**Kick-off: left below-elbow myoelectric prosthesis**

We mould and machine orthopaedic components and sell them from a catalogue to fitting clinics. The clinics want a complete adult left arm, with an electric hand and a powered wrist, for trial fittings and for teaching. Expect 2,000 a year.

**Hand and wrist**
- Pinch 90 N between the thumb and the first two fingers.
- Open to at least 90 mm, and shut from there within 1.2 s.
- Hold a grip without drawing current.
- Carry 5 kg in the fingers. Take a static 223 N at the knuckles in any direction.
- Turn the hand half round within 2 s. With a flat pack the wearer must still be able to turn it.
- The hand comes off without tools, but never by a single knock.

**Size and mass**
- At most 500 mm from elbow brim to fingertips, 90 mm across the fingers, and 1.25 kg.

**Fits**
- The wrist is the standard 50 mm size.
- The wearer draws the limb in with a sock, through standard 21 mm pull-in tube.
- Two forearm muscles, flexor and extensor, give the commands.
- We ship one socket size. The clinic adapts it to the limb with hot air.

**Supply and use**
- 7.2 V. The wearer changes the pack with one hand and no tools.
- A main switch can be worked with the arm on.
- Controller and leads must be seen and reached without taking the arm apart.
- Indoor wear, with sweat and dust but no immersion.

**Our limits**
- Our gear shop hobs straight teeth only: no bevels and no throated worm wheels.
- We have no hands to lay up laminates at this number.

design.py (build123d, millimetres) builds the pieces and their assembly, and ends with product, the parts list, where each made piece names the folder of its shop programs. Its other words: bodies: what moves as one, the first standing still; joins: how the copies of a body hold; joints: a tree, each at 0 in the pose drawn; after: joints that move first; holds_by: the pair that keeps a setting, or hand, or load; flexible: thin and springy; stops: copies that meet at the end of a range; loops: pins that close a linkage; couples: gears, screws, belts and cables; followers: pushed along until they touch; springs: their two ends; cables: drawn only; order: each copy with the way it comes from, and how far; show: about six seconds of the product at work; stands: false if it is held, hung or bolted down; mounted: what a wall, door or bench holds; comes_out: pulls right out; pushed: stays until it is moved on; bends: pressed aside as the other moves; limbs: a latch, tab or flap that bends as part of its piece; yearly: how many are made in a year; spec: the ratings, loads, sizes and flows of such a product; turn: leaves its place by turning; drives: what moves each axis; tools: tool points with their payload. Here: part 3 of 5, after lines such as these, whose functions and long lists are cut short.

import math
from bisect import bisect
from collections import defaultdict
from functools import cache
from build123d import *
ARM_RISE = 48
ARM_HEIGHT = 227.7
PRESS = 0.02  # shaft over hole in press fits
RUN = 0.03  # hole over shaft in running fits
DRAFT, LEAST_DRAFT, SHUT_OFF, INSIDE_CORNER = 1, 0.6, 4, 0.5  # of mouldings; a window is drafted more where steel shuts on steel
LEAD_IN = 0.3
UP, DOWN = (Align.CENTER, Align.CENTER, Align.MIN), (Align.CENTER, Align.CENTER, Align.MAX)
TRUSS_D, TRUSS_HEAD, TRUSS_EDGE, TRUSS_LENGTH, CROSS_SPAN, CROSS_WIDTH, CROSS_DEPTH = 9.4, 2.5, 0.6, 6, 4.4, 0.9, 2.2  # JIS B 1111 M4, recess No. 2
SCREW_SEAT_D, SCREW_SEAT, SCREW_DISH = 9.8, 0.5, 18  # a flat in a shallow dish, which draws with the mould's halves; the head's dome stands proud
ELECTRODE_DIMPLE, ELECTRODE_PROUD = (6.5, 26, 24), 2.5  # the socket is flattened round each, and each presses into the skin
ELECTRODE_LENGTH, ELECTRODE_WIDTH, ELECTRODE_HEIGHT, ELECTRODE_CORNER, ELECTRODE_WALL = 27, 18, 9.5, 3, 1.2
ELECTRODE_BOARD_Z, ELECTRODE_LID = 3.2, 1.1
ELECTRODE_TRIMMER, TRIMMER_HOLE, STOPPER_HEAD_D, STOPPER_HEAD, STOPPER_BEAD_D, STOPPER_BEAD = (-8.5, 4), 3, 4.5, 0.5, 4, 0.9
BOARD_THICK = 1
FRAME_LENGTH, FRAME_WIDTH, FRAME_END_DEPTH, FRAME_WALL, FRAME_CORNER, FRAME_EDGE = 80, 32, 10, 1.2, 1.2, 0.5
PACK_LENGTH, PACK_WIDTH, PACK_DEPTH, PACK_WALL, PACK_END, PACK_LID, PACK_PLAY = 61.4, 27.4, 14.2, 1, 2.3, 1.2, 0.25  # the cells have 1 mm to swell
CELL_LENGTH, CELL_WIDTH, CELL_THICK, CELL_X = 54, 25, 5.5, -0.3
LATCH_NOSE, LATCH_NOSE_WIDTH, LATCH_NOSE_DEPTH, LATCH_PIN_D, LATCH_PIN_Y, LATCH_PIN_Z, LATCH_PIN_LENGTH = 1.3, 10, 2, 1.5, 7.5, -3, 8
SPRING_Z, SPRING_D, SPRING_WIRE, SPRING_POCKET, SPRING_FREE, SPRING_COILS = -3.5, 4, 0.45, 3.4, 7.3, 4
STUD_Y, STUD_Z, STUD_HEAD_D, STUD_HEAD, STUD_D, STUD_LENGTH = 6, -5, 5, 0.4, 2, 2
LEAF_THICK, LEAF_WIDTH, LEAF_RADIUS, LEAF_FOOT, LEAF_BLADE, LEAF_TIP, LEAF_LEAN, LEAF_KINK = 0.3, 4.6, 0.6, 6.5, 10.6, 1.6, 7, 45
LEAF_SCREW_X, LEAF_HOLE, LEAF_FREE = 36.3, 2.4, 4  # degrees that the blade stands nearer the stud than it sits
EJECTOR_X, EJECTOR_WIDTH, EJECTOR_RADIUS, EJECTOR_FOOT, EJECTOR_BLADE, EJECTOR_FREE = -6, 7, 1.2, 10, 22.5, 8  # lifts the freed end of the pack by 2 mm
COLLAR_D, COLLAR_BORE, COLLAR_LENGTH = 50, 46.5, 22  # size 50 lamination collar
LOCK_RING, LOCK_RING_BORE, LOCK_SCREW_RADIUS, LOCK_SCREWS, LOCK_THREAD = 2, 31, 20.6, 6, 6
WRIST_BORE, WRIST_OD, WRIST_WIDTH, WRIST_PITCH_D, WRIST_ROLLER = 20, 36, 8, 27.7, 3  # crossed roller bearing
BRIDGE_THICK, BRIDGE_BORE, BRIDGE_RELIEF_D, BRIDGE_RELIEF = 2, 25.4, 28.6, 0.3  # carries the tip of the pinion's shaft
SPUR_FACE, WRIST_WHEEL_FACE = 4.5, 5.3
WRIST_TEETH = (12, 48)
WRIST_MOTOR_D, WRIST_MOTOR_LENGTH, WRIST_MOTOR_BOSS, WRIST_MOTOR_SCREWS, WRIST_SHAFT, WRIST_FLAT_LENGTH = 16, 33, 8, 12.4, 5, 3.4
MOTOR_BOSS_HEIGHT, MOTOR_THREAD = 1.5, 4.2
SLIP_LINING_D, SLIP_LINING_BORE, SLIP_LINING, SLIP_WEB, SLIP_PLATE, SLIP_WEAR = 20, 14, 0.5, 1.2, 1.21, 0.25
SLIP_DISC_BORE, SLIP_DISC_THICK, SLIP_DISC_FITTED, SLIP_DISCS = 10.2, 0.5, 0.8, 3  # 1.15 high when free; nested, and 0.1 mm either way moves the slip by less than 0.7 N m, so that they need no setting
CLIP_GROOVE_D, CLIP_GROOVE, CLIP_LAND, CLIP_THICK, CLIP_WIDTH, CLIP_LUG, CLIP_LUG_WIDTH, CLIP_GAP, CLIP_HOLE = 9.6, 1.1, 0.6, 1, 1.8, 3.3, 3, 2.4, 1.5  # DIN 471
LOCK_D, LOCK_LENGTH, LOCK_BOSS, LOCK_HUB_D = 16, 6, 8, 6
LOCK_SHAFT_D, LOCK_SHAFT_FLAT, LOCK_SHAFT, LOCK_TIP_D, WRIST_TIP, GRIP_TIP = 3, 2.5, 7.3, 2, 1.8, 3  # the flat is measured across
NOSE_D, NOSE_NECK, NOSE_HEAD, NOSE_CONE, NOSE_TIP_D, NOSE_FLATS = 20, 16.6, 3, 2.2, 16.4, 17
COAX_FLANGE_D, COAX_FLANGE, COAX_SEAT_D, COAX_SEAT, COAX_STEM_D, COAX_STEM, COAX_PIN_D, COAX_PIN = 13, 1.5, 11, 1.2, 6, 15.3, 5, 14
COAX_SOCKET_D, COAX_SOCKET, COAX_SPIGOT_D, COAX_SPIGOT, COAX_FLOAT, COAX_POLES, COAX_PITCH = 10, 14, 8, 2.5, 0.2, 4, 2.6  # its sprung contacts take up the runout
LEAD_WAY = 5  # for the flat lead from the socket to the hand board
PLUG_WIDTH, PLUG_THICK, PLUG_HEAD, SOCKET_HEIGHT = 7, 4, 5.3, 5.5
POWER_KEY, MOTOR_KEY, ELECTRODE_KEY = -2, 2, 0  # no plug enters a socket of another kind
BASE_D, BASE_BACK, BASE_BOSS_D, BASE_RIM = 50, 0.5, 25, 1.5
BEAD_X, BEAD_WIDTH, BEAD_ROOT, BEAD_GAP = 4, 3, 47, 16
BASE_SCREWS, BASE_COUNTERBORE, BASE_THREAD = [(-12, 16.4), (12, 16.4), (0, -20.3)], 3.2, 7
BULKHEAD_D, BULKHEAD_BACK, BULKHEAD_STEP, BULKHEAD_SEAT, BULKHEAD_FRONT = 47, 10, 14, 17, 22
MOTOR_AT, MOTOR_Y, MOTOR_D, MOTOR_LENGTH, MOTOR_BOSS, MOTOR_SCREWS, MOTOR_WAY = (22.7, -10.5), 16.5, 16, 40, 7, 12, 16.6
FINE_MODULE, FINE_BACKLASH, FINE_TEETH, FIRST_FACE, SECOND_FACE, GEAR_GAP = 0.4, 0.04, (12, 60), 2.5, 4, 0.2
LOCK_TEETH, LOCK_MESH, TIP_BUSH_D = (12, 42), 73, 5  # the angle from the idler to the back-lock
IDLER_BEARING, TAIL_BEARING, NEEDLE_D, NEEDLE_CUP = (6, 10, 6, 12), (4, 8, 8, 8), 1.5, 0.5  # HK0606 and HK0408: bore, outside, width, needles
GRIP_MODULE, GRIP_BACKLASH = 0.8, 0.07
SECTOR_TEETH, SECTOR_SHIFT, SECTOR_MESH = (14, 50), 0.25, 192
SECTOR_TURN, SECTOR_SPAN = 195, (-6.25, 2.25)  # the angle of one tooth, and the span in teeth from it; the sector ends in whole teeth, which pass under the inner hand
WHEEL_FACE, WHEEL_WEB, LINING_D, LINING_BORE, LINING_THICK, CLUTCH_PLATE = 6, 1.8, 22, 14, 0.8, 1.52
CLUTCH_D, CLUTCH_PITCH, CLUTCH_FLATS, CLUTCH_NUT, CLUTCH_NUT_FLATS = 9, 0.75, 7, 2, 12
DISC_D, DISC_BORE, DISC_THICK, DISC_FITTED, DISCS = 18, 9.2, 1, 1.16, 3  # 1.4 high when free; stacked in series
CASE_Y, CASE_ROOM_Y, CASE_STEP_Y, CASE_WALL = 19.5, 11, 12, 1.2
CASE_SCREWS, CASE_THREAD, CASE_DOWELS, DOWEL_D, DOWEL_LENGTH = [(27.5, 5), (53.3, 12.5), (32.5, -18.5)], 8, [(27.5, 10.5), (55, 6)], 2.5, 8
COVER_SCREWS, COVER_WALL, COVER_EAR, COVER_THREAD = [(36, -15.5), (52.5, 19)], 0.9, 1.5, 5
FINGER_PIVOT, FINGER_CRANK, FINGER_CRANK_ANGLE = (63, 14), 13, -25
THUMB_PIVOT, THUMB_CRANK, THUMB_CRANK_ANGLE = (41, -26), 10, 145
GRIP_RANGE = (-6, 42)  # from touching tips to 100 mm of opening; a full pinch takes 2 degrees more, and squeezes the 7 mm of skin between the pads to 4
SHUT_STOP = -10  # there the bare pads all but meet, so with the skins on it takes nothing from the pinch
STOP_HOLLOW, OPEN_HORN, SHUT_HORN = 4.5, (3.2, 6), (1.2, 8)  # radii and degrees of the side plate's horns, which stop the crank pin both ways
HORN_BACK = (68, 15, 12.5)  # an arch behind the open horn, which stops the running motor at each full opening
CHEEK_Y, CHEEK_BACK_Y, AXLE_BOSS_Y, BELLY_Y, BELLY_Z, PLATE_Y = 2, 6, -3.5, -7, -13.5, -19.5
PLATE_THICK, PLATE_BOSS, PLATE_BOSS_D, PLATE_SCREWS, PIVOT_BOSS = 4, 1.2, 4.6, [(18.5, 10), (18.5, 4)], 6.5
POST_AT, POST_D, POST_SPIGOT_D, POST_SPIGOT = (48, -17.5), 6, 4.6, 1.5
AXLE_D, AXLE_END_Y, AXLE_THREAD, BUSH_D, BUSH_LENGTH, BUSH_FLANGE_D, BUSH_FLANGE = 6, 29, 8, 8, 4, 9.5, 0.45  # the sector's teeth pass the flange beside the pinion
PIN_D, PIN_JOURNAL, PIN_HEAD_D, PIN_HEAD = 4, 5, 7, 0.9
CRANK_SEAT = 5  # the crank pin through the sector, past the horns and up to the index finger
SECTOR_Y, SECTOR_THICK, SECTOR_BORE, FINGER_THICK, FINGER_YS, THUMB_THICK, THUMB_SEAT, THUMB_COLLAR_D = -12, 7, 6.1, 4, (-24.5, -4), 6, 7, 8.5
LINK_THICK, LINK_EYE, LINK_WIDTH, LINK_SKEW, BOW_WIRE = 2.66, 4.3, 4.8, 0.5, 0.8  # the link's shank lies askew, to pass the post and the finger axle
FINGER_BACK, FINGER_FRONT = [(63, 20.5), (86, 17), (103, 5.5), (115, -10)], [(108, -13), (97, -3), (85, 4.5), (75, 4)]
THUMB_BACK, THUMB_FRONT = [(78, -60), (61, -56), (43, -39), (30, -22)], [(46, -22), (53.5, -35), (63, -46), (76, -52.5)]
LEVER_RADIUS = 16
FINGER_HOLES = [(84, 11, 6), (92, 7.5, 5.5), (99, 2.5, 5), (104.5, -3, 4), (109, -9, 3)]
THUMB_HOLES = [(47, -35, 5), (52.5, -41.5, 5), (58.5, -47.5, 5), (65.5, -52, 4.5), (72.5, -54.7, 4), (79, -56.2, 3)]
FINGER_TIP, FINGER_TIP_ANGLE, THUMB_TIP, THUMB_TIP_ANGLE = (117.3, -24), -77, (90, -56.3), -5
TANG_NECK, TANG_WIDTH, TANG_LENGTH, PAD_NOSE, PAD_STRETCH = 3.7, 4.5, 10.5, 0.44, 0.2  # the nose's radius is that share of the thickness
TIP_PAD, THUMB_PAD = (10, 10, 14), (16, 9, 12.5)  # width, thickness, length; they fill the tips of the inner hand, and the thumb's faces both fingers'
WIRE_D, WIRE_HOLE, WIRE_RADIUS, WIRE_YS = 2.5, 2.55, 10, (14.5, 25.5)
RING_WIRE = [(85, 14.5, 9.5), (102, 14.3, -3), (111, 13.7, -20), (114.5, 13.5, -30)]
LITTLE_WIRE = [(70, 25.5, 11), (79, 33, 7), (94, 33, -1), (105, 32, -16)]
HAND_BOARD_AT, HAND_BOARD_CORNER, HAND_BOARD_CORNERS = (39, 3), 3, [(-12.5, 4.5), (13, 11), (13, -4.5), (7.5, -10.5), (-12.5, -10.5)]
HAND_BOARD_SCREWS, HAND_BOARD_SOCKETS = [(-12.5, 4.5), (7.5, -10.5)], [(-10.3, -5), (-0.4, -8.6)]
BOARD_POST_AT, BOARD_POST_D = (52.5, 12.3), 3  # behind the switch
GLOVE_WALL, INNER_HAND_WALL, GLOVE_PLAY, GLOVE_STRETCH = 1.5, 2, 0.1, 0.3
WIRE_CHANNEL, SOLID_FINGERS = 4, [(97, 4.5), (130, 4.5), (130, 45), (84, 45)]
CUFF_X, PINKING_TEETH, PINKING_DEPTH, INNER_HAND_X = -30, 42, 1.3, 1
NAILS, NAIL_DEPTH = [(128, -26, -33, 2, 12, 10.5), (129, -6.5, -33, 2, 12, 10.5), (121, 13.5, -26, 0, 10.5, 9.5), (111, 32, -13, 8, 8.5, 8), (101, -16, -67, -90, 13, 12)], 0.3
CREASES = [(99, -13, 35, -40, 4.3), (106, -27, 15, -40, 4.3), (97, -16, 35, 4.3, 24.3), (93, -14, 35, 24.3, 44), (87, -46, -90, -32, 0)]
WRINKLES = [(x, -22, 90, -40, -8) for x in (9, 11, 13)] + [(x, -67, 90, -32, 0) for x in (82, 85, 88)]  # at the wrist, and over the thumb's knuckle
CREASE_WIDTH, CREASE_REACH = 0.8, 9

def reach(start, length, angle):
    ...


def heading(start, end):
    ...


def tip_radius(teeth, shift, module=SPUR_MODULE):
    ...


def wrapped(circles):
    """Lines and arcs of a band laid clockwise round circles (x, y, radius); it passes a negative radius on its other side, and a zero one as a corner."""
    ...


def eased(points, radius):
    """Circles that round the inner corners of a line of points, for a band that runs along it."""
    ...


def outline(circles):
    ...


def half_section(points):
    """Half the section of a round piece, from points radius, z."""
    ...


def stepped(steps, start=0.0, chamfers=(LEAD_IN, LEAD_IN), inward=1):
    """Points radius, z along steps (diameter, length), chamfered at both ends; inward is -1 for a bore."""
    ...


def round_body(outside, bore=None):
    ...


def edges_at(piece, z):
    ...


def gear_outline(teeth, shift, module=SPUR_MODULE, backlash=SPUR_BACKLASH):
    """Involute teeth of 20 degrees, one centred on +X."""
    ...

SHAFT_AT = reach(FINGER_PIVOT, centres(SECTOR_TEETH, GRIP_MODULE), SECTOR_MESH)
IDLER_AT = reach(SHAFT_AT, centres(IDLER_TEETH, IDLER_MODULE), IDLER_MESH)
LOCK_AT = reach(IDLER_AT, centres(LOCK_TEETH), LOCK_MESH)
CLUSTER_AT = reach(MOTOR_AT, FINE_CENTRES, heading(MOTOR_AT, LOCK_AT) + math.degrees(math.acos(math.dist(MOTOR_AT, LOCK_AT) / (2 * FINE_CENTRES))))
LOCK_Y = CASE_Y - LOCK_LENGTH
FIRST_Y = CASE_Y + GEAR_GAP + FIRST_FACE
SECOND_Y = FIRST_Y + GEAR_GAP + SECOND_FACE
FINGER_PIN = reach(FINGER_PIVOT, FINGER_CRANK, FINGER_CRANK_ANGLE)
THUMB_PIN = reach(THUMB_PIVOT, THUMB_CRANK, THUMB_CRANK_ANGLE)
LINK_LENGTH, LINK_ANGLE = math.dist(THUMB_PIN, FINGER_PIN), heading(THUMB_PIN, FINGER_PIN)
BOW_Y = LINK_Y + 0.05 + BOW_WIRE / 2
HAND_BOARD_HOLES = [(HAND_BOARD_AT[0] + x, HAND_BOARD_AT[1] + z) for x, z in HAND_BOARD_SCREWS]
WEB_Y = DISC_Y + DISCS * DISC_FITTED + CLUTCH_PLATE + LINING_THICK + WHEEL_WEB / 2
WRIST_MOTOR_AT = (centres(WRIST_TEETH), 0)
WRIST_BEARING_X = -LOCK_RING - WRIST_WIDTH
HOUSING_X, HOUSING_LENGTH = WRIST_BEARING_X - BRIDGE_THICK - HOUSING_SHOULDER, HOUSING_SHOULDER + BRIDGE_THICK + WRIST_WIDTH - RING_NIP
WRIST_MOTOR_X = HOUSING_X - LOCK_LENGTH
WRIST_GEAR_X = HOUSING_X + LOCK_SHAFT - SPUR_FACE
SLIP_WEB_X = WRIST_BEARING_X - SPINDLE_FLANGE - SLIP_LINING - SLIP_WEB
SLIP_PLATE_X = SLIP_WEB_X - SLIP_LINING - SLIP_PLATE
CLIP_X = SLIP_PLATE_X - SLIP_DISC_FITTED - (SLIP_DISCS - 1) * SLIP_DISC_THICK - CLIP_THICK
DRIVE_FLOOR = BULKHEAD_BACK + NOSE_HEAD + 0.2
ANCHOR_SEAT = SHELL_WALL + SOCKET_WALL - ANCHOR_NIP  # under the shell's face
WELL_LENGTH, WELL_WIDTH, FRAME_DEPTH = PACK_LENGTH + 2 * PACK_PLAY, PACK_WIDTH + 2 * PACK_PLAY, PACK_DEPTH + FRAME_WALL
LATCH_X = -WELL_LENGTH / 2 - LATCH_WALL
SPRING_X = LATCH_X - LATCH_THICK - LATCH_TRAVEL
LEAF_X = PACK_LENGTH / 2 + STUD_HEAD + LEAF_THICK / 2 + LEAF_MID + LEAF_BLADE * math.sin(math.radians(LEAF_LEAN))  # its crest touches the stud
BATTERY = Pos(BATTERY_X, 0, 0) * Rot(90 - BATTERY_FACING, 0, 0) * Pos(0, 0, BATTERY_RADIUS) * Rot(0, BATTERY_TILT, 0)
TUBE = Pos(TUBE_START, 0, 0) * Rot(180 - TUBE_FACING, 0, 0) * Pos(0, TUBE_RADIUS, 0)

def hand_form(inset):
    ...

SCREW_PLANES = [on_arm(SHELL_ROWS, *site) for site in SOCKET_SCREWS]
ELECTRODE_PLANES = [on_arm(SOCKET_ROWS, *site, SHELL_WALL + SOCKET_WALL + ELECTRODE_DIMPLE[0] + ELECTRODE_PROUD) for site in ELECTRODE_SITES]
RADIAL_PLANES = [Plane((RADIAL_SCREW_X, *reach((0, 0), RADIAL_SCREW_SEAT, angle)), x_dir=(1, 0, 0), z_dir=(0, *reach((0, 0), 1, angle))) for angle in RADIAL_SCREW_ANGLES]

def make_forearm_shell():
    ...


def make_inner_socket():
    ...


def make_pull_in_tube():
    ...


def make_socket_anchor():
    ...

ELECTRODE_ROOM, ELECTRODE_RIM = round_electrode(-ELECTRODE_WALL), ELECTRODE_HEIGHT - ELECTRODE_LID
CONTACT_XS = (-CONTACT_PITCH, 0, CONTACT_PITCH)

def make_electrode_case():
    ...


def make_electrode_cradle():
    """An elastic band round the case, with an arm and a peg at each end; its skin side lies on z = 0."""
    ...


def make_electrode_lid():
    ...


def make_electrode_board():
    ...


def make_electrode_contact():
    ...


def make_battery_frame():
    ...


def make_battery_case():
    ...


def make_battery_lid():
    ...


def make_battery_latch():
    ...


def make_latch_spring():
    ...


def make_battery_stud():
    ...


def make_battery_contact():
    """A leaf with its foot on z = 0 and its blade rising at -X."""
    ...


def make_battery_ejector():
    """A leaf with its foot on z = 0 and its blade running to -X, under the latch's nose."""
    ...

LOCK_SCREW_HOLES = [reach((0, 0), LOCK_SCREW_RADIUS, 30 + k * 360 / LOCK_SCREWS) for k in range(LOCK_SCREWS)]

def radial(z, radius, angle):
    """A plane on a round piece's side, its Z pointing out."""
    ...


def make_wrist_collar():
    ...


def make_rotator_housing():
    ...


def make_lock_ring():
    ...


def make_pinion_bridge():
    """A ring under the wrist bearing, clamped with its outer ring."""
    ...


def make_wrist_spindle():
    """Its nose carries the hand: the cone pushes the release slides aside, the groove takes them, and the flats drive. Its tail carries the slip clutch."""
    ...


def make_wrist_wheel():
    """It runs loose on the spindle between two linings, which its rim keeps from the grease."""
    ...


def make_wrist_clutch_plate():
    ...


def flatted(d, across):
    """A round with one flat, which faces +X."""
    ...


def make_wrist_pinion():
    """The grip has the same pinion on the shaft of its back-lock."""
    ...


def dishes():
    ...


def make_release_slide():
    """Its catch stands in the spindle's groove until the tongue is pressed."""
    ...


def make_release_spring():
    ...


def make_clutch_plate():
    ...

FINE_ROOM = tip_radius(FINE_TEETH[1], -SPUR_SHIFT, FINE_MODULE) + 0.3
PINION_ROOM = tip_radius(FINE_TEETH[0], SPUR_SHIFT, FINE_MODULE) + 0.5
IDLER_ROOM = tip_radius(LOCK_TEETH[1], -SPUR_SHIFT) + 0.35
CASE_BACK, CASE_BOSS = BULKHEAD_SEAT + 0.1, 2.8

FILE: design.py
COVER_LEVELS = [([(*MOTOR_AT, PINION_ROOM), (*CLUSTER_AT, FINE_ROOM), (*LOCK_AT, FINE_ROOM), (*CLUSTER_AT, FINE_ROOM)], FIRST_Y + 0.5 - CASE_Y),
                ([(*CLUSTER_AT, PINION_ROOM), (*LOCK_AT, FINE_ROOM)], SECOND_Y + 0.3 - CASE_Y)]


def cover_room():
    with BuildPart() as room:
        for circles, height in COVER_LEVELS:
            extrude(outline(circles), -height, taper=LEAST_DRAFT)
            fillet(edges_at(room, -height), INSIDE_CORNER)
    return room.part


def make_gear_cover():
    """It keeps the grease in, the inner hand out, and the cluster on its pin."""
    room = cover_room()
    with BuildPart() as cover:
        for circles, height in COVER_LEVELS:
            extrude(outline([(x, z, radius + COVER_WALL) for x, z, radius in circles]), -height - COVER_WALL, taper=LEAST_DRAFT)
        chamfer(cover.edges().group_by(Axis.Z)[0], 0.6)
        for screw, gear in zip(COVER_SCREWS, (CLUSTER_AT, LOCK_AT)):
            extrude(outline([(*screw, CASE_BOSS - 0.2), (*gear, 2 * CASE_BOSS)]), -COVER_EAR)
        add(room, mode=Mode.SUBTRACT)
        with Locations(*COVER_SCREWS):
            Hole(2.3 / 2)
    return cover.part


# ---- Chassis, in the arm's frame

BULKHEAD_R = BULKHEAD_D / 2
IDLER_BOSS_Y, IDLER_BOSS = CHEEK_BACK_Y - IDLER_BEARING[2], 7
CHEEK_OUTLINE = [(BULKHEAD_FRONT, BULKHEAD_R, 0), (35, 26, -9), (*FINGER_PIVOT, PIVOT_BOSS), (64, -1.5, -7), (*IDLER_AT, IDLER_ROOM + CASE_WALL), (*POST_AT, 3.5), (*THUMB_PIVOT, PIVOT_BOSS),
                 (BULKHEAD_FRONT + 0.5, -BULKHEAD_R - 7, -7), (BULKHEAD_FRONT, -BULKHEAD_R, 0)]
BELLY_LIMIT = [(BULKHEAD_FRONT, BELLY_Z, 0), (62, BELLY_Z, 0), (62, -40, 0), (BULKHEAD_FRONT, -40, 0)]
IDLER_LAND = [BELLY_LIMIT[0], (*IDLER_AT, IDLER_BOSS), *BELLY_LIMIT[1:]]
DRIVE_POCKET = (NOSE_D + 1, NOSE_FLATS + 0.05, 3.3)
LEAD_SLOT = [(0, 0, LEAD_WAY / 2), (-BULKHEAD_R - LEAD_WAY, 0, LEAD_WAY / 2)]
CASE_SCREW_YS, PLATE_THREAD = [BELLY_Y if z < BELLY_Z else CHEEK_Y for _, z in CASE_SCREWS], 7.5


def horn(grip, side, radius, wrap):
    """The circles of a horn and of the hollow behind it, where the crank pin lands at that angle of the grip; side is 1 for opening."""
    way = FINGER_CRANK_ANGLE + grip + 90 * side
    hollow = reach(reach(FINGER_PIVOT, FINGER_CRANK, FINGER_CRANK_ANGLE + grip), (CRANK_SEAT + RUN) / 2 - STOP_HOLLOW, way)
    return [(*reach(hollow, STOP_HOLLOW + radius + 0.1, way - side * wrap), radius), (*hollow, -STOP_HOLLOW)][::side]


PLATE_OUTLINE = [(*PLATE_SCREWS[0], 3.3), HORN_BACK, *horn(GRIP_RANGE[1], 1, *OPEN_HORN), *horn(SHUT_STOP, -1, *SHUT_HORN),
                 (63, -10, -11.5), (*POST_AT, 3.5), (*THUMB_PIVOT, PIVOT_BOSS), (*MOTOR_AT, -MOTOR_WAY / 2), (*PLATE_SCREWS[1], 3.3)]
BUSH_PROFILE = stepped([(BUSH_FLANGE_D, BUSH_FLANGE), (BUSH_D + 2 * PRESS, BUSH_LENGTH)], -BUSH_FLANGE, (0, LEAD_IN))
BUSH_BORE = AXLE_D + RUN  # it closes to size as the bush is pressed in
BUSH_INSIDE = stepped([(BUSH_BORE, BUSH_FLANGE + BUSH_LENGTH)], -BUSH_FLANGE, (0.2, 0.2), -1)
PIVOTS, BUSH_YS = [FINGER_PIVOT, SHAFT_AT, THUMB_PIVOT], [AXLE_BOSS_Y, CHEEK_Y, BELLY_Y]


def at_y(y):
    """The plane across the hand at y: X along the arm, Y up, Z toward the thumb side."""
    return Plane.XZ.offset(-y)

def make_chassis():
    cheek, rear = outline(CHEEK_OUTLINE), Plane((BULKHEAD_BACK, 0, 0), x_dir=(0, 1, 0), z_dir=(-1, 0, 0))
    behind = lambda points: [rear * Pos(y, -z) for y, z in points]
    with BuildPart() as chassis:
        with BuildSketch(Plane.YZ.offset(BULKHEAD_BACK)):
            Circle(BULKHEAD_R)
            add(dishes(), mode=Mode.SUBTRACT)
        extrude(amount=BULKHEAD_FRONT - BULKHEAD_BACK)
        chamfer(chassis.edges().group_by(Axis.X)[0], LEAD_IN)
        with Locations((BULKHEAD_SEAT, CHEEK_BACK_Y, 0)):  # seat of the gear case
            Box(20, 30, 60, align=(Align.MIN, Align.MIN, Align.CENTER), mode=Mode.SUBTRACT)
        with Locations((BULKHEAD_STEP, PLATE_Y, 0)):  # seat of the side plate
            Box(20, 30, 60, align=(Align.MIN, Align.MAX, Align.CENTER), mode=Mode.SUBTRACT)
        extrude(at_y(CHEEK_BACK_Y) * cheek, CHEEK_BACK_Y - CHEEK_Y)
        for y, limit in ((IDLER_BOSS_Y, IDLER_LAND), (BELLY_Y, BELLY_LIMIT)):  # the land carries the idler, and the belly the thumb and the post
            with BuildSketch(at_y(CHEEK_Y)):
                add(cheek)
                add(outline(limit), mode=Mode.INTERSECT)
            extrude(amount=CHEEK_Y - y)
        with Locations(at_y(CHEEK_Y) * Pos(*FINGER_PIVOT)):
            Cylinder(PIVOT_BOSS, CHEEK_Y - AXLE_BOSS_Y, align=UP)
        with Locations(at_y(BELLY_Y) * Pos(*POST_AT)):
            Cylinder(POST_D / 2, BELLY_Y - PLATE_Y, align=UP)
            Cylinder((POST_SPIGOT_D - RUN) / 2, BELLY_Y - PLATE_Y + POST_SPIGOT, align=UP)
        with Locations(at_y(0) * Pos(*MOTOR_AT)):
            Hole(MOTOR_WAY / 2)
        with Locations(at_y(CHEEK_BACK_Y) * Pos(*IDLER_AT) * Rot(0, 180, 0)):
            CounterSinkHole((IDLER_BEARING[1] - PRESS) / 2, IDLER_BEARING[1] / 2 + LEAD_IN, CHEEK_BACK_Y - BELLY_Y, 90)
        with Locations(at_y(CHEEK_Y) * Pos(*LOCK_AT)):
            Hole(TIP_BUSH_D / 2, CHEEK_BACK_Y - CHEEK_Y)
        with Locations(*[at_y(CHEEK_Y) * Pos(*hole) for hole in CASE_DOWELS]):
            Hole((DOWEL_D - PRESS) / 2, CHEEK_BACK_Y - CHEEK_Y)
        with Locations(*[at_y(y) * Pos(*hole) for y, hole in zip(CASE_SCREW_YS, CASE_SCREWS)]):
            CounterSinkHole(2.7 / 2, 5.7 / 2, CHEEK_BACK_Y - BELLY_Y, 90)
        with Locations(*[at_y(y) * Pos(*pivot) for y, pivot in zip(BUSH_YS, PIVOTS)]):
            CounterSinkHole(BUSH_D / 2, BUSH_D / 2 + LEAD_IN, CHEEK_BACK_Y - BELLY_Y, 90)
        with Locations(*[at_y(PLATE_Y) * Pos(*hole) for hole in PLATE_SCREWS + [POST_AT]]):
            Hole(2.5 / 2, PLATE_THREAD)  # M2.5
        with BuildSketch(Plane.YZ.offset(BULKHEAD_BACK)):  # the spindle's flats drive the hand here
            RectangleRounded(*DRIVE_POCKET)
        extrude(amount=DRIVE_FLOOR - BULKHEAD_BACK, mode=Mode.SUBTRACT)
        with BuildSketch(Plane.YZ.offset(BULKHEAD_BACK)):  # the socket's seat; its lead is laid in from behind, plug and all
            Circle((COAX_SPIGOT_D + 0.05) / 2)
            add(outline(LEAD_SLOT))
        extrude(amount=DRIVE_FLOOR + COAX_SPIGOT - BULKHEAD_BACK, mode=Mode.SUBTRACT)
        with Locations(*behind(BASE_SCREWS)):
            Hole(3 / 2, BASE_THREAD)  # M3
    return chassis.part


def make_side_plate():
    with BuildPart() as plate:
        extrude(outline(PLATE_OUTLINE), PLATE_THICK)
        with Locations(*[(*hole, PLATE_THICK) for hole in HAND_BOARD_HOLES]):
            Cylinder(PLATE_BOSS_D / 2, PLATE_BOSS, align=UP)
            Hole(2 / 2)  # M2
        with Locations((*BOARD_POST_AT, PLATE_THICK)):
            Cylinder(BOARD_POST_D / 2, PLATE_BOSS, align=UP)
        with Locations(*[Plane((*pivot, 0), z_dir=(0, 0, -1)) for pivot in PIVOTS]):
            CounterSinkHole(BUSH_D / 2, BUSH_D / 2 + LEAD_IN, PLATE_THICK, 90)
        with Locations(*[(*hole, PLATE_THICK) for hole in PLATE_SCREWS + [POST_AT]]):
            CounterSinkHole(2.7 / 2, 5.7 / 2, PLATE_THICK, 90)
        with Locations(POST_AT):
            Cylinder(POST_SPIGOT_D / 2, POST_SPIGOT + 0.1, align=UP, mode=Mode.SUBTRACT)
    return plate.part


def make_pivot_bush():
    with BuildPart() as bush:
        revolve(round_body(BUSH_PROFILE, BUSH_INSIDE), Axis.Z)
    return bush.part


def make_hand_board():
    with BuildPart() as board:
        with BuildSketch():
            add(outline([(*corner, HAND_BOARD_CORNER) for corner in HAND_BOARD_CORNERS]))
            with Locations(*HAND_BOARD_SCREWS):
                Circle(2.2 / 2, mode=Mode.SUBTRACT)
        extrude(amount=BOARD_THICK)
    return board.part


# ---- Digits: X along the arm, Y up, Z toward the thumb side

def lever_end(out, back, root, angle):
    """The edge out to a lever's tang, round the dovetailed tang that a pad is pushed on to, and back."""
    left, right = (reach(root, TANG_NECK / 2, angle + side) for side in (90, -90))
    corners = [(*reach(reach(root, TANG_LENGTH - 1, angle), TANG_WIDTH / 2 - 1, angle + side), 1) for side in (90, -90)]
    return eased([*out, reach(left, -3, angle), left], LEVER_RADIUS) + corners + eased([right, reach(right, -3, angle), *back], LEVER_RADIUS)


FINGER_OUTLINE = [(*FINGER_PIVOT, PIVOT_BOSS), *lever_end(FINGER_BACK, FINGER_FRONT, FINGER_TIP, FINGER_TIP_ANGLE), (*FINGER_PIN, LINK_EYE)]
THUMB_OUTLINE = [(*THUMB_PIN, LINK_EYE), (*THUMB_PIVOT, PIVOT_BOSS), *lever_end(THUMB_FRONT, THUMB_BACK, THUMB_TIP, THUMB_TIP_ANGLE)]
SECTOR_TIP = tip_radius(SECTOR_TEETH[1], -SECTOR_SHIFT, GRIP_MODULE)
SECTOR_CRANK = reach((0, 0), FINGER_CRANK, FINGER_CRANK_ANGLE - SECTOR_TURN)
SECTOR_WINDOW, SECTOR_WINDOW_D = reach((0, 0), 11.5, sum(SECTOR_SPAN) * 180 / SECTOR_TEETH[1]), 7
LINK_OUTLINE = [(0, 0, LINK_EYE), (9, LINK_WIDTH / 2 + LINK_SKEW + 10, -10), (LINK_LENGTH - 7, LINK_WIDTH / 2 - LINK_SKEW + 5, -5),
                (LINK_LENGTH, 0, LINK_EYE), (LINK_LENGTH - 7, -LINK_WIDTH / 2 - LINK_SKEW - 5, -5), (9, LINK_SKEW - LINK_WIDTH / 2 - 10, -10)]
FINGER_AXLE_PROFILE = stepped([(AXLE_D - RUN, AXLE_END_Y - SECTOR_Y), (SECTOR_BORE + PRESS, SECTOR_THICK), (AXLE_D - RUN, SECTOR_Y - SECTOR_THICK - FINGER_YS[0] + FINGER_THICK - 0.1)])
CRANK_PIN_PROFILE = stepped([(PIN_D + PRESS, FINGER_THICK), (PIN_JOURNAL - RUN, FINGER_YS[1] - FINGER_THICK - SECTOR_Y), (CRANK_SEAT + PRESS, SECTOR_Y - FINGER_YS[0]), (PIN_D + PRESS, FINGER_THICK)])
THUMB_AXLE_Y = BELLY_Y + BUSH_LENGTH
THUMB_AXLE_PROFILE = stepped([(AXLE_D - RUN, BUSH_LENGTH + BUSH_FLANGE + 0.05), (THUMB_COLLAR_D, BELLY_Y - BUSH_FLANGE - 0.05 - SECTOR_Y), (THUMB_SEAT + PRESS, SECTOR_THICK), (AXLE_D - RUN, PLATE_THICK + 0.3)])
THUMB_PIN_Y = BOW_Y + BOW_WIRE / 2 + 0.05
THUMB_PIN_PROFILE = stepped([(PIN_HEAD_D, PIN_HEAD), (PIN_JOURNAL - RUN, THUMB_PIN_Y - SECTOR_Y), (PIN_D + PRESS, THUMB_THICK)], -PIN_HEAD, (0.2, LEAD_IN))
WIRE_ANGLES = [heading(FINGER_PIVOT, wire[0][::2]) for wire in (RING_WIRE, LITTLE_WIRE)]


def sector_blank():
    """The sector before its teeth are cut; +X points at the pinion."""
    ends = [reach((0, 0), SECTOR_TIP, tooth * 360 / SECTOR_TEETH[1]) for tooth in SECTOR_SPAN]
    edges = wrapped([(*ends[0], 0), (0, 0, PIVOT_BOSS), (*SECTOR_CRANK, LINK_EYE), (*ends[1], 0)])
    face = Face(Wire(edges[:-1] + [Edge.make_three_point_arc(ends[1], (SECTOR_TIP, 0), ends[0])]))
    return face if face.normal_at().Z > 0 else -face


def make_sector():
    with BuildPart() as sector:
        extrude(sector_blank(), SECTOR_THICK)
        extrude(gear_outline(SECTOR_TEETH[1], -SECTOR_SHIFT, GRIP_MODULE, GRIP_BACKLASH), SECTOR_THICK, mode=Mode.INTERSECT)
        Hole(SECTOR_BORE / 2)
        with Locations(SECTOR_CRANK):
            Hole(CRANK_SEAT / 2)
        with Locations(SECTOR_WINDOW):
            Hole(SECTOR_WINDOW_D / 2)
    return sector.part


def make_finger():
    with BuildPart() as finger:
        extrude(outline(FINGER_OUTLINE), FINGER_THICK)
        for x, z, d in [(*FINGER_PIVOT, AXLE_D), (*FINGER_PIN, PIN_D), *FINGER_HOLES]:
            with Locations((x, z)):
                Hole(d / 2)
    return finger.part


def make_thumb():
    with BuildPart() as thumb:
        extrude(outline(THUMB_OUTLINE), THUMB_THICK)
        for x, z, d in [(*THUMB_PIVOT, THUMB_SEAT), (*THUMB_PIN, PIN_D), *THUMB_HOLES]:
            with Locations((x, z)):
                Hole(d / 2)
        with Locations(Pos(*THUMB_TIP) * Rot(0, 0, THUMB_TIP_ANGLE)):  # the tang is as thin as the fingers'
            Box(20, 20, THUMB_THICK - FINGER_THICK, align=(Align.MIN, Align.CENTER, Align.MIN), mode=Mode.SUBTRACT)
    return thumb.part


def make_link():
    with BuildPart() as link:
        extrude(outline(LINK_OUTLINE), LINK_THICK)
        with Locations((0, 0), (LINK_LENGTH, 0)):
            Hole(PIN_JOURNAL / 2)
    return link.part


def make_finger_axle():
    with BuildPart() as axle:
        revolve(round_body(FINGER_AXLE_PROFILE), Axis.Z)
        with Locations((0, 0, FINGER_AXLE_PROFILE[-1][1])):
            Hole(3 / 2, AXLE_THREAD)  # M3
        with Locations(*[radial(AXLE_END_Y - y, 0, angle) for y, angle in zip(WIRE_YS, WIRE_ANGLES)]):
            Hole(WIRE_HOLE / 2, AXLE_D)
    return axle.part


def make_crank_pin():
    with BuildPart() as pin:
        revolve(round_body(CRANK_PIN_PROFILE), Axis.Z)
    return pin.part


def make_thumb_axle():
    with BuildPart() as axle:
        revolve(round_body(THUMB_AXLE_PROFILE), Axis.Z)
    return axle.part


def make_thumb_pin():
    with BuildPart() as pin:
        revolve(round_body(THUMB_PIN_PROFILE), Axis.Z)
    return pin.part


def bow_path():
    """Hooked over both pins of the link, the bow draws them together and takes up their play."""
    hook = (PIN_JOURNAL - RUN + BOW_WIRE) / 2
    edges = wrapped([(3, -hook, 0), (0, 0, hook), (13, 0.5, 7), (33, 7.5, -8), (LINK_LENGTH, 0, -hook), (LINK_LENGTH - 2, hook, 0)])
    return Wire(edges[:-1])


def finger_wire_path(y, angle, corners, past=0):
    x, z = reach(FINGER_PIVOT, -AXLE_D / 2, angle)
    tip = Vector(corners[-1]) + (Vector(corners[-1]) - corners[-2]).normalized() * past
    with BuildLine() as path:
        FilletPolyline((x, y, z), *corners[:-1], tip, radius=WIRE_RADIUS)
    return path.wire()


def bent_wire(path, diameter):
    with BuildPart() as wire:
        with BuildSketch(Plane(path @ 0, z_dir=path % 0)):
            Circle(diameter / 2)
        sweep(path=path)
    return wire.part


def make_bow_spring():
    return bent_wire(bow_path(), BOW_WIRE)


def make_ring_finger_wire():
    return bent_wire(finger_wire_path(WIRE_YS[0], WIRE_ANGLES[0], RING_WIRE), WIRE_D)


def make_little_finger_wire():
    return bent_wire(finger_wire_path(WIRE_YS[1], WIRE_ANGLES[1], LITTLE_WIRE), WIRE_D)


def pad_outside(width, thick, length):
    with BuildPart() as pad:
        with BuildSketch():
            SlotOverall(width, thick, rotation=90) if width > thick else Circle(thick / 2)
        extrude(amount=length, taper=1.5)
        fillet(pad.edges().group_by(Axis.Z)[-1], PAD_NOSE * thick)
    return pad.part


def make_tip_pad(sizes=TIP_PAD):
    outside = pad_outside(*sizes)
    with BuildPart() as pad:
        add(outside)
        with BuildSketch(Plane.XZ):
            neck, end = (TANG_NECK - PAD_STRETCH) / 2, (TANG_WIDTH - PAD_STRETCH) / 2
            Polygon((-neck, 0), (neck, 0), (end, TANG_LENGTH), (-end, TANG_LENGTH), align=None)
        extrude(amount=(FINGER_THICK - PAD_STRETCH) / 2, both=True, mode=Mode.SUBTRACT)
    return pad.part


def make_thumb_pad():
    return make_tip_pad(THUMB_PAD)


# ---- Inner hand and glove, in the arm's frame

def pinking():
    """What the pinking shears leave off behind the cuff."""
    with BuildPart() as waste:
        with Locations((CUFF_X - 30, 0, 0)):
            Box(60, 80, 80)
        with BuildSketch(*[Plane(Rot(360 * (k + 0.3) / PINKING_TEETH, 0, 0)).offset(25) for k in range(PINKING_TEETH)]):
            Polygon((CUFF_X - 0.2, -2.1), (CUFF_X + PINKING_DEPTH, 0), (CUFF_X - 0.2, 2.1), align=None)
        extrude(amount=7)
    return waste.part


def glove_outside():
    with BuildPart() as marks:
        for x, y, z, angle, length, width in NAILS:
            with BuildSketch(at_y(y) * Pos(x, z) * Rot(0, 0, angle) * Plane.YZ.location):
                RectangleRounded(length, width, 0.42 * width)
            extrude(amount=5, both=True)
        for x, z, angle, near, far in CREASES + WRINKLES:
            with BuildSketch(at_y(far) * Pos(x, z) * Rot(0, 0, angle)):
                SlotOverall(2 * CREASE_REACH, CREASE_WIDTH)
            extrude(amount=far - near)
        add(hand_form(NAIL_DEPTH), mode=Mode.SUBTRACT)
    waste = pinking()
    with BuildPart() as outside:
        add(hand_form(0))
        add([waste, marks.part], mode=Mode.SUBTRACT)
    return outside.part


def make_glove():
    outside = glove_outside()
    with BuildPart() as glove:
        add(outside)
        add(hand_form(GLOVE_WALL), mode=Mode.SUBTRACT)
    return glove.part


def inner_hand_core():
    channels = [bent_wire(finger_wire_path(*wire, past=0.5), WIRE_CHANNEL) for wire in zip(WIRE_YS, WIRE_ANGLES, (RING_WIRE, LITTLE_WIRE))]
    with BuildPart() as bead:  # it sits in the base's groove, and is left out over the dishes
        with BuildSketch(Plane.YZ.offset(BEAD_X + 0.2)):
            Circle(BASE_D)
            Circle(BEAD_ROOT / 2, mode=Mode.SUBTRACT)
            Rectangle(2 * BASE_D, BEAD_GAP, mode=Mode.SUBTRACT)
        extrude(amount=BEAD_WIDTH - 0.4)
    with BuildPart() as core:
        add(hand_form(GLOVE_WALL + INNER_HAND_WALL))
        with BuildSketch(Plane.XY):  # ring and little finger are solid round their wires
            Polygon(*SOLID_FINGERS, align=None)
        extrude(amount=45, both=True, mode=Mode.SUBTRACT)
        add(channels)
        add(bead.part, mode=Mode.SUBTRACT)
    return core.part


def inner_hand_outside():
    with BuildPart() as band:  # the glove is stretched over the wrist end
        add(hand_form(GLOVE_WALL - GLOVE_STRETCH))
        with Locations((INNER_HAND_X, 0, 0)):
            Box(BEAD_X + BEAD_WIDTH, 80, 80, align=(Align.MIN, Align.CENTER, Align.CENTER), mode=Mode.INTERSECT)
    with BuildPart() as outside:
        add(hand_form(GLOVE_WALL + GLOVE_PLAY))
        with Locations((INNER_HAND_X + BEAD_X + BEAD_WIDTH - 50, 0, 0)):
            Box(100, 80, 80, mode=Mode.SUBTRACT)
        add(band.part)
    return outside.part


def make_inner_hand():
    outside, core = inner_hand_outside(), inner_hand_core()
    with BuildPart() as hand:
        add(outside)
        add(core, mode=Mode.SUBTRACT)
    return hand.part


# ---- Bought parts

def make_screw(d, length, head_d, head, style, key=0.0):
    """style: "cap", "dome" or "sunk"; key: across the flats of its socket, or none for a cross recess."""
    top = 0 if style == "sunk" else head
    with BuildPart() as screw:
        revolve(round_body(stepped([(d, length)], -length, (0.12 * d, 0))), Axis.Z)
        if style == "sunk":
            Cone(d / 2, head_d / 2, (head_d - d) / 2, align=DOWN)
        elif style == "cap":
            revolve(round_body(stepped([(head_d, head)], 0, (0, 0.1 * d))), Axis.Z)
        else:
            with BuildSketch(Plane.XZ):
                with BuildLine():
                    Polyline((0.22 * head_d, head), (0, head), (0, 0), (head_d / 2, 0), (head_d / 2, 0.3 * head))
                    SagittaArc((head_d / 2, 0.3 * head), (0.22 * head_d, head), -0.1 * head)
                make_face()
            revolve(axis=Axis.Z)
        with BuildSketch(Plane.XY.offset(top)):
            if key:
                RegularPolygon(key / 2, 6, major_radius=False)
            else:
                Rectangle(1.1 * d, 0.25 * d)
                Rectangle(0.25 * d, 1.1 * d)
        extrude(amount=-0.45 * d, mode=Mode.SUBTRACT)
    return screw.part


def make_socket_screw():
    """A truss head: a low, wide dome with a cross recess."""
    with BuildPart() as screw:
        revolve(round_body(stepped([(4, TRUSS_LENGTH)], -TRUSS_LENGTH, (0.5, 0))), Axis.Z)
        with BuildSketch(Plane.XZ):
            with BuildLine():
                Polyline((0, TRUSS_HEAD), (0, 0), (TRUSS_D / 2, 0), (TRUSS_D / 2, TRUSS_EDGE))
                TangentArc((0, TRUSS_HEAD), (TRUSS_D / 2, TRUSS_EDGE), tangent=(1, 0))
            make_face()
        revolve(axis=Axis.Z)
        with BuildSketch(Plane.XZ, Plane.YZ):
            with Locations((0, TRUSS_HEAD)):
                Polygon((-CROSS_SPAN / 2, 0), (-CROSS_WIDTH, -CROSS_DEPTH), (CROSS_WIDTH, -CROSS_DEPTH), (CROSS_SPAN / 2, 0), (0, 1), align=None)
        extrude(amount=CROSS_WIDTH / 2, both=True, mode=Mode.SUBTRACT)
    return screw.part


def make_ring(outside, inside, height):
    with BuildPart() as ring:
        Cylinder(outside / 2, height, align=UP)
        Hole(inside / 2)
    return ring.part


def make_dowel(d, length):
    with BuildPart() as dowel:
        revolve(round_body(stepped([(d, length)], 0, (0.2, 0.2))), Axis.Z)
    return dowel.part


def make_needle_cup(bore, outside, width, _):
    with BuildPart() as cup:
        Cylinder(outside / 2, width)
        fillet(cup.edges().filter_by(GeomType.CIRCLE), 0.8 * NEEDLE_CUP)
        Cylinder(outside / 2 - NEEDLE_CUP, width - 2 * NEEDLE_CUP, mode=Mode.SUBTRACT)
        Cylinder(bore / 2 + 0.2 * NEEDLE_D, width, mode=Mode.SUBTRACT)  # the lips keep the cage in
    return Pos(0, 0, width / 2) * cup.part


def make_needles(bore, _, width, count):
    middle, room = (bore + NEEDLE_D) / 2, width - 2 * NEEDLE_CUP
    with BuildPart() as needles:
        Cylinder(middle + 0.25 * NEEDLE_D, room - 0.2)  # the cage
        Cylinder(middle - 0.2 * NEEDLE_D, room, mode=Mode.SUBTRACT)
        with PolarLocations(middle, count):
            Cylinder(NEEDLE_D / 2 - 0.01, room - 0.4 * NEEDLE_D - 0.6)
    return Pos(0, 0, width / 2) * needles.part


def make_roller_ring(outer):
    p, h, c = WRIST_PITCH_D / 2, WRIST_ROLLER * 0.707, WRIST_WIDTH / 2
    seat, land = (WRIST_OD / 2, p + 0.25) if outer else (WRIST_BORE / 2, p - 0.25)
    track = [(land + h, c)] if outer else [(p, c - h), (p + h, c), (p, c + h)]
    with BuildPart() as ring:
        revolve(half_section([(seat, 0), (land, 0), (land, c - h), *track, (land, c + h), (land, WRIST_WIDTH), (seat, WRIST_WIDTH)]), Axis.Z)
        chamfer(ring.edges().filter_by(GeomType.CIRCLE).group_by(SortBy.RADIUS)[-1 if outer else 0], WRIST_WIDTH * 0.05)
        with BuildSketch(Plane.XZ):  # the seam of the split ring
            with Locations((WRIST_OD / 2, c)):
                Rectangle(0.8, WRIST_WIDTH * 0.04)
        revolve(axis=Axis.Z, mode=Mode.SUBTRACT)
    return ring.part


def make_motor(d, length, boss, screws, screw_d, shaft_d, terminals):
    """Its face lies on z = 0, and its shaft points to +Z."""
    with BuildPart() as motor:
        revolve(round_body(stepped([(d, length), (boss - RUN, MOTOR_BOSS_HEIGHT)], -length)), Axis.Z)
        with Locations((0, 0, MOTOR_BOSS_HEIGHT)):
            Hole(shaft_d / 2 + 0.03, 10 + MOTOR_BOSS_HEIGHT)
        with GridLocations(0, screws, 1, 2):
            Cylinder(screw_d / 2, MOTOR_THREAD, align=DOWN, mode=Mode.SUBTRACT)
        with Locations(*[(*terminal, -length) for terminal in terminals]):
            Box(1.5, 0.4, 2, align=DOWN)
    return motor.part


def make_motor_shaft(d, length, flat, flat_length):
    with BuildPart() as shaft:
        revolve(round_body(stepped([(d - RUN, length + 9.95)], -9.95, (0, 0.2))), Axis.Z)
        with Locations((flat - RUN, 0, length)):
            Box(d, d, flat_length, align=DOWN, mode=Mode.SUBTRACT)
    return shaft.part


def make_lock_case(on_motor):
    """Its face lies on z = 0. One kind is clamped between a motor and its seat; the other has tapped holes."""
    with BuildPart() as case:
        revolve(round_body(stepped([(LOCK_D, LOCK_LENGTH), (LOCK_BOSS - RUN, MOTOR_BOSS_HEIGHT)], -LOCK_LENGTH)), Axis.Z)
        Hole(LOCK_SHAFT_D / 2 + 0.02)
        with Locations((0, 0, -0.4)):
            Cylinder(LOCK_HUB_D / 2 + 0.05, LOCK_LENGTH if on_motor else 4.1, align=DOWN, mode=Mode.SUBTRACT)
        with GridLocations(0, WRIST_MOTOR_SCREWS if on_motor else MOTOR_SCREWS, 1, 2):
            Hole(1.8 / 2) if on_motor else Hole(2 / 2, MOTOR_THREAD)
        if on_motor:
            with Locations((0, 0, -LOCK_LENGTH)):
                Cylinder(WRIST_MOTOR_BOSS / 2, MOTOR_BOSS_HEIGHT + 0.05, align=UP, mode=Mode.SUBTRACT)
    return case.part


def make_lock_shaft(on_motor):
    """Its input is a socket for the motor's shaft, or a shaft for a wheel."""
    d, hub, tip, tail = LOCK_SHAFT_D - RUN, -4.45, WRIST_TIP if on_motor else GRIP_TIP, LOCK_Y - SECOND_Y
    steps = [(LOCK_HUB_D, 4), (d, LOCK_SHAFT + 0.45), (LOCK_TIP_D, tip)]
    with BuildPart() as shaft:
        revolve(round_body(stepped(steps, hub, (0.2, 0.2)) if on_motor else stepped([(d, hub - tail), *steps], tail, (0.2, 0.2))), Axis.Z)
        for end, length in [(LOCK_SHAFT, SPUR_FACE)] + [(tail + SECOND_FACE, SECOND_FACE)] * (not on_motor):
            with Locations((LOCK_SHAFT_FLAT - RUN, 0, end)):
                Box(LOCK_SHAFT_D, LOCK_SHAFT_D, length, align=DOWN, mode=Mode.SUBTRACT)
        if on_motor:
            extrude(Pos(0, 0, WRIST_SHAFT - LOCK_LENGTH) * flatted(LOCK_SHAFT_D, LOCK_SHAFT_FLAT), -WRIST_SHAFT, mode=Mode.SUBTRACT)
    return shaft.part


def make_coaxial_plug():
    """The back of the housing's floor lies on z = 0."""
    with BuildPart() as plug:
        revolve(round_body(stepped([(COAX_FLANGE_D, COAX_FLANGE), (COAX_SEAT_D, COAX_SEAT), (COAX_STEM_D, COAX_STEM), (COAX_PIN_D, COAX_PIN)], -COAX_FLANGE, (LEAD_IN, 0.8))), Axis.Z)
    return plug.part


def make_coaxial_socket():
    """Its mouth lies on z = 0."""
    bore = COAX_PIN_D + 2 * COAX_FLOAT
    with BuildPart() as socket:
        revolve(round_body(stepped([(COAX_SOCKET_D, COAX_SOCKET), (COAX_SPIGOT_D, COAX_SPIGOT)], 0, (0.6, LEAD_IN))), Axis.Z)
        revolve(round_body(stepped([(bore, COAX_SOCKET - 1)], 0, (0.6, 0), -1)), Axis.Z, mode=Mode.SUBTRACT)
        with Locations(*[(0, 0, (k + 0.8) * COAX_PITCH) for k in range(COAX_POLES)]):  # a pair of sprung contacts for each pole
            with GridLocations(COAX_PIN_D + 1.6, 0, 2, 1):
                Sphere(0.8)
    return socket.part


def make_disc_spring(outside, bore, thick, fitted):
    """As fitted; its outer edge stands on z = 0."""
    with BuildPart() as spring:
        revolve(half_section([(outside / 2, 0), (outside / 2, thick), (bore / 2, fitted), (bore / 2, fitted - thick)]), Axis.Z)
    return spring.part


def make_circlip():
    """Sprung into its groove, with its gap at -Y."""
    inner, lugs = CLIP_GROOVE_D / 2, CLIP_GAP + CLIP_LUG_WIDTH
    with BuildPart() as clip:
        with BuildSketch():
            with Locations((0, 0.2 * CLIP_WIDTH)):  # it thins toward its lugs
                Circle(inner + 0.8 * CLIP_WIDTH)
            with Locations((0, -0.6 * inner)):
                Rectangle(lugs + CLIP_LUG_WIDTH, inner + CLIP_LUG, align=(Align.CENTER, Align.MAX))
            Circle(inner + CLIP_LUG, mode=Mode.INTERSECT)
            Circle(inner, mode=Mode.SUBTRACT)
            Rectangle(CLIP_GAP, inner + 2 * CLIP_LUG, align=(Align.CENTER, Align.MAX), mode=Mode.SUBTRACT)
            with Locations((0, -math.sqrt((inner + CLIP_LUG - CLIP_HOLE) ** 2 - (lugs / 2) ** 2))):
                with GridLocations(lugs, 0, 2, 1):
                    Circle(CLIP_HOLE / 2, mode=Mode.SUBTRACT)
        extrude(amount=CLIP_THICK)
    return clip.part


def make_clutch_nut():
    with BuildPart() as nut:
        with BuildSketch():
            RegularPolygon(CLUTCH_NUT_FLATS / 2, 6, major_radius=False)
            Circle(CLUTCH_D / 2, mode=Mode.SUBTRACT)
        extrude(amount=CLUTCH_NUT)
    return nut.part


def make_stopper():
    with BuildPart() as stopper:
        steps = [(STOPPER_BEAD_D, STOPPER_BEAD), (TRIMMER_HOLE + 0.3, ELECTRODE_LID), (STOPPER_HEAD_D, STOPPER_HEAD)]
        revolve(round_body(stepped(steps, -ELECTRODE_LID - STOPPER_BEAD, (2 * LEAD_IN, 0.2))), Axis.Z)
    return stopper.part


def make_cell():
    with BuildPart() as cell:
        Box(CELL_LENGTH, CELL_WIDTH, CELL_THICK, align=UP)
        fillet(cell.edges().filter_by(Axis.X), 1.5)
    return cell.part


def plug_nose(key, grip):
    """The keyed section that a plug and its socket share."""
    with BuildSketch() as nose:
        Rectangle(PLUG_THICK - 1.4 + grip, PLUG_WIDTH - 1 + grip)
        with Locations((PLUG_THICK / 2 - 0.7, key)):
            Rectangle(1 + grip, 1.5 + grip)
    return nose.sketch


def make_board_socket(key):
    with BuildPart() as socket:
        Box(PLUG_THICK + 0.5, PLUG_WIDTH + 0.4, SOCKET_HEIGHT, align=UP)
        extrude(Pos(0, 0, SOCKET_HEIGHT) * plug_nose(key, 0), -4, mode=Mode.SUBTRACT)
    return socket.part


def make_plug(key):
    with BuildPart() as plug:
        Box(PLUG_THICK, PLUG_WIDTH, PLUG_HEAD, align=UP)
        chamfer(plug.edges().group_by(Axis.Z)[-1], 0.4)
        extrude(plug_nose(key, PRESS), -3.8)
    return plug.part


# ---- Placing

ARM = Pos(0, 0, ARM_HEIGHT) * Rot(0, -ARM_RISE, 0)
PACK = ARM * BATTERY
ELECTRODES = [ARM * plane.location for plane in ELECTRODE_PLANES]
FLIP = Rot(0, 180, 0)
GRIP_TERMINALS, WRIST_TERMINALS = [(-3.5, -1.5), (-3.5, -4.5)], [(5.5, -1.5), (5.5, 1.5)]


def lengthwise(x, at=(0, 0), turn=0):
    """Z toward the fingertips."""
    return ARM * Plane.YZ.offset(x).location * Pos(*at) * Rot(0, 0, turn)


def crosswise(y, at=(0, 0), turn=0):
    """Z toward the thumb side."""
    return ARM * at_y(y).location * Pos(*at) * Rot(0, 0, turn)


def meshing(at, teeth, mate_at, mate_teeth, mate_turn):
    """The turn of a gear that puts its teeth into the gaps of its mate."""
    line = heading(mate_at, at)
    return line + 180 + (180 - (mate_turn - line) * mate_teeth) / teeth


LOCK_TURN, WRIST_TURN = LOCK_MESH + 90, meshing(WRIST_MOTOR_AT, WRIST_TEETH[0], (0, 0), WRIST_TEETH[1], 0)
IDLER_TURN = meshing(IDLER_AT, LOCK_TEETH[1], LOCK_AT, LOCK_TEETH[0], LOCK_TURN)
CLUSTER_TURN = meshing(CLUSTER_AT, FINE_TEETH[0], LOCK_AT, FINE_TEETH[1], LOCK_TURN)
MOTOR_TURN = meshing(MOTOR_AT, FINE_TEETH[0], CLUSTER_AT, FINE_TEETH[1], CLUSTER_TURN)
CLUTCH_TURN = meshing(SHAFT_AT, SECTOR_TEETH[0], FINGER_PIVOT, SECTOR_TEETH[1], SECTOR_TURN)
PLATE_YS = [WEB_Y - WHEEL_WEB / 2 - LINING_THICK, WEB_Y + WHEEL_WEB / 2 + LINING_THICK + CLUTCH_PLATE]


def spot(x, y, z, frame=ARM):
    return list((frame * Pos(x, y, z)).position)


def way(x, y, z, frame=ARM):
    return list((frame * Pos(x, y, z)).position - frame.position)


if __name__ == "__main__":
    socket_screw, radial_screw = make_socket_screw(), make_screw(3, 10, 6.72, 0, "sunk", 2)
    small_sunk_screw, plate_screw = make_screw(2, 6, 4.48, 0, "sunk", 1.3), make_screw(2.5, 10, 5.6, 0, "sunk", 1.5)
    wrist_motor_screw, pan_screw, base_screw = make_screw(1.6, 12, 3, 1.6, "cap", 1.5), make_screw(2, 5, 4, 1.6, "dome"), make_screw(3, 12, 5.5, 3, "cap", 2.5)
    contact_screw, cap_screw = make_screw(2.2, 6.5, 4.2, 1.8, "dome"), make_screw(2.2, 13, 4.2, 1.8, "dome")

    anchor, bush, finger, pad, cell = make_socket_anchor(), make_pivot_bush(), make_finger(), make_tip_pad(), make_cell()
    electrode_case, electrode_lid, electrode_board, contact = make_electrode_case(), make_electrode_lid(), make_electrode_board(), make_electrode_contact()
    cradle, stopper, board_socket, plug = make_electrode_cradle(), make_stopper(), make_board_socket(ELECTRODE_KEY), make_plug(ELECTRODE_KEY)
    leaf, stud, latch_pin, dowel = make_battery_contact(), make_battery_stud(), make_dowel(LATCH_PIN_D, LATCH_PIN_LENGTH), make_dowel(DOWEL_D, DOWEL_LENGTH)
    lock_pinion, release_slide, release_spring, clutch_plate = make_wrist_pinion(), make_release_slide(), make_release_spring(), make_clutch_plate()
    disc, lining = make_disc_spring(DISC_D, DISC_BORE, DISC_THICK, DISC_FITTED), make_ring(LINING_D, LINING_BORE, LINING_THICK)
    slip_disc, slip_lining = make_disc_spring(SLIP_LINING_D, SLIP_DISC_BORE, SLIP_DISC_THICK, SLIP_DISC_FITTED), make_ring(SLIP_LINING_D, SLIP_LINING_BORE, SLIP_LINING)
    assembly = Compound(children=[
        ARM * make_forearm_shell(),  # Forearm shell-1
        ARM * make_inner_socket(),  # Inner socket-1
        ARM * TUBE * make_pull_in_tube(),  # Pull-in tube-1
        *[ARM * plane.offset(-ANCHOR_SEAT).location * anchor for plane in SCREW_PLANES],  # Socket anchor
        *[ARM * plane.offset(-SCREW_SEAT).location * socket_screw for plane in SCREW_PLANES],  # Socket screw
        *[place * electrode_case for place in ELECTRODES],  # Electrode case
        *[place * Pos(0, 0, ELECTRODE_BOARD_Z) * electrode_board for place in ELECTRODES],  # Electrode board
        *[place * Pos(0, 0, ELECTRODE_RIM) * electrode_lid for place in ELECTRODES],  # Electrode lid
        *[place * Pos(*ELECTRODE_TRIMMER, ELECTRODE_HEIGHT) * stopper for place in ELECTRODES],  # Electrode stopper
        *[place * Pos(0, 0, ELECTRODE_PROUD) * cradle for place in ELECTRODES],  # Electrode cradle
        *[place * Pos(x, 0, 0) * contact for place in ELECTRODES for x in CONTACT_XS],  # Electrode contact
        PACK * make_battery_frame(),  # Battery frame-1
        PACK * Pos(LATCH_X, 0, 0) * make_battery_latch(),  # Battery latch-1
        PACK * Pos(SPRING_X, 0, SPRING_Z) * Rot(0, 90, 0) * make_latch_spring(),  # Latch spring-1
        *[PACK * Pos(-FRAME_LENGTH / 2 + 0.7, y, LATCH_PIN_Z) * Rot(0, 90, 0) * latch_pin for y in (-LATCH_PIN_Y, LATCH_PIN_Y)],  # Latch pin
        PACK * Pos(EJECTOR_X, 0, -FRAME_DEPTH - LEAF_THICK) * make_battery_ejector(),  # Battery ejector-1
        *[PACK * Pos(LEAF_X, y, -FRAME_DEPTH - LEAF_THICK) * leaf for y in (-STUD_Y, STUD_Y)],  # Battery contact
        *[PACK * Pos(LEAF_SCREW_X, y, -FRAME_DEPTH - LEAF_THICK) * FLIP * contact_screw for y in (-STUD_Y, STUD_Y)],  # Contact screw
        PACK * make_battery_case(),  # Battery case-1
        PACK * make_battery_lid(),  # Battery lid-1
        *[PACK * Pos(CELL_X, 0, PACK_WALL - PACK_DEPTH + k * CELL_THICK) * cell for k in range(2)],  # Cell
        *[PACK * Pos(PACK_LENGTH / 2, y, STUD_Z) * Rot(0, -90, 0) * stud for y in (-STUD_Y, STUD_Y)],  # Battery stud
        lengthwise(-LOCK_RING - COLLAR_LENGTH) * make_wrist_collar(),  # Wrist collar-1
        lengthwise(HOUSING_X) * make_rotator_housing(),  # Rotator housing-1
        *[ARM * plane.location * radial_screw for plane in RADIAL_PLANES],  # Rotator screw
        lengthwise(WRIST_BEARING_X) * make_roller_ring(True),  # Wrist bearing outer ring-1
        lengthwise(WRIST_BEARING_X) * make_roller_ring(False),  # Wrist bearing inner ring-1
        lengthwise(-LOCK_RING) * make_lock_ring(),  # Lock ring-1
        *[lengthwise(0, hole) * small_sunk_screw for hole in LOCK_SCREW_HOLES],  # Lock ring screw
        lengthwise(WRIST_BEARING_X - BRIDGE_THICK) * make_pinion_bridge(),  # Pinion bridge-1
        lengthwise(0) * make_wrist_spindle(),  # Wrist spindle-1
        lengthwise(WRIST_GEAR_X) * make_wrist_wheel(),  # Wrist wheel-1
        *[lengthwise(x) * slip_lining for x in (SLIP_WEB_X + SLIP_WEB, SLIP_WEB_X - SLIP_LINING)],  # Wrist clutch lining
        lengthwise(SLIP_PLATE_X) * make_wrist_clutch_plate(),  # Wrist clutch plate-1
        *[lengthwise(SLIP_PLATE_X - k * SLIP_DISC_THICK) * FLIP * slip_disc for k in range(SLIP_DISCS)],  # Wrist clutch spring
        lengthwise(CLIP_X) * make_circlip(),  # Wrist circlip-1
        lengthwise(WRIST_MOTOR_X, WRIST_MOTOR_AT) * make_motor(WRIST_MOTOR_D, WRIST_MOTOR_LENGTH, WRIST_MOTOR_BOSS, WRIST_MOTOR_SCREWS, 1.6, LOCK_SHAFT_D, WRIST_TERMINALS),  # Wrist motor-1
        lengthwise(WRIST_MOTOR_X, WRIST_MOTOR_AT, WRIST_TURN) * make_motor_shaft(LOCK_SHAFT_D, WRIST_SHAFT, LOCK_SHAFT_FLAT, WRIST_FLAT_LENGTH + 0.05),  # Wrist motor shaft-1
        lengthwise(HOUSING_X, WRIST_MOTOR_AT) * make_lock_case(True),  # Wrist back-lock-1
        lengthwise(HOUSING_X, WRIST_MOTOR_AT, WRIST_TURN) * make_lock_shaft(True),  # Wrist back-lock shaft-1
        lengthwise(WRIST_GEAR_X, WRIST_MOTOR_AT, WRIST_TURN) * lock_pinion,  # Wrist pinion-1
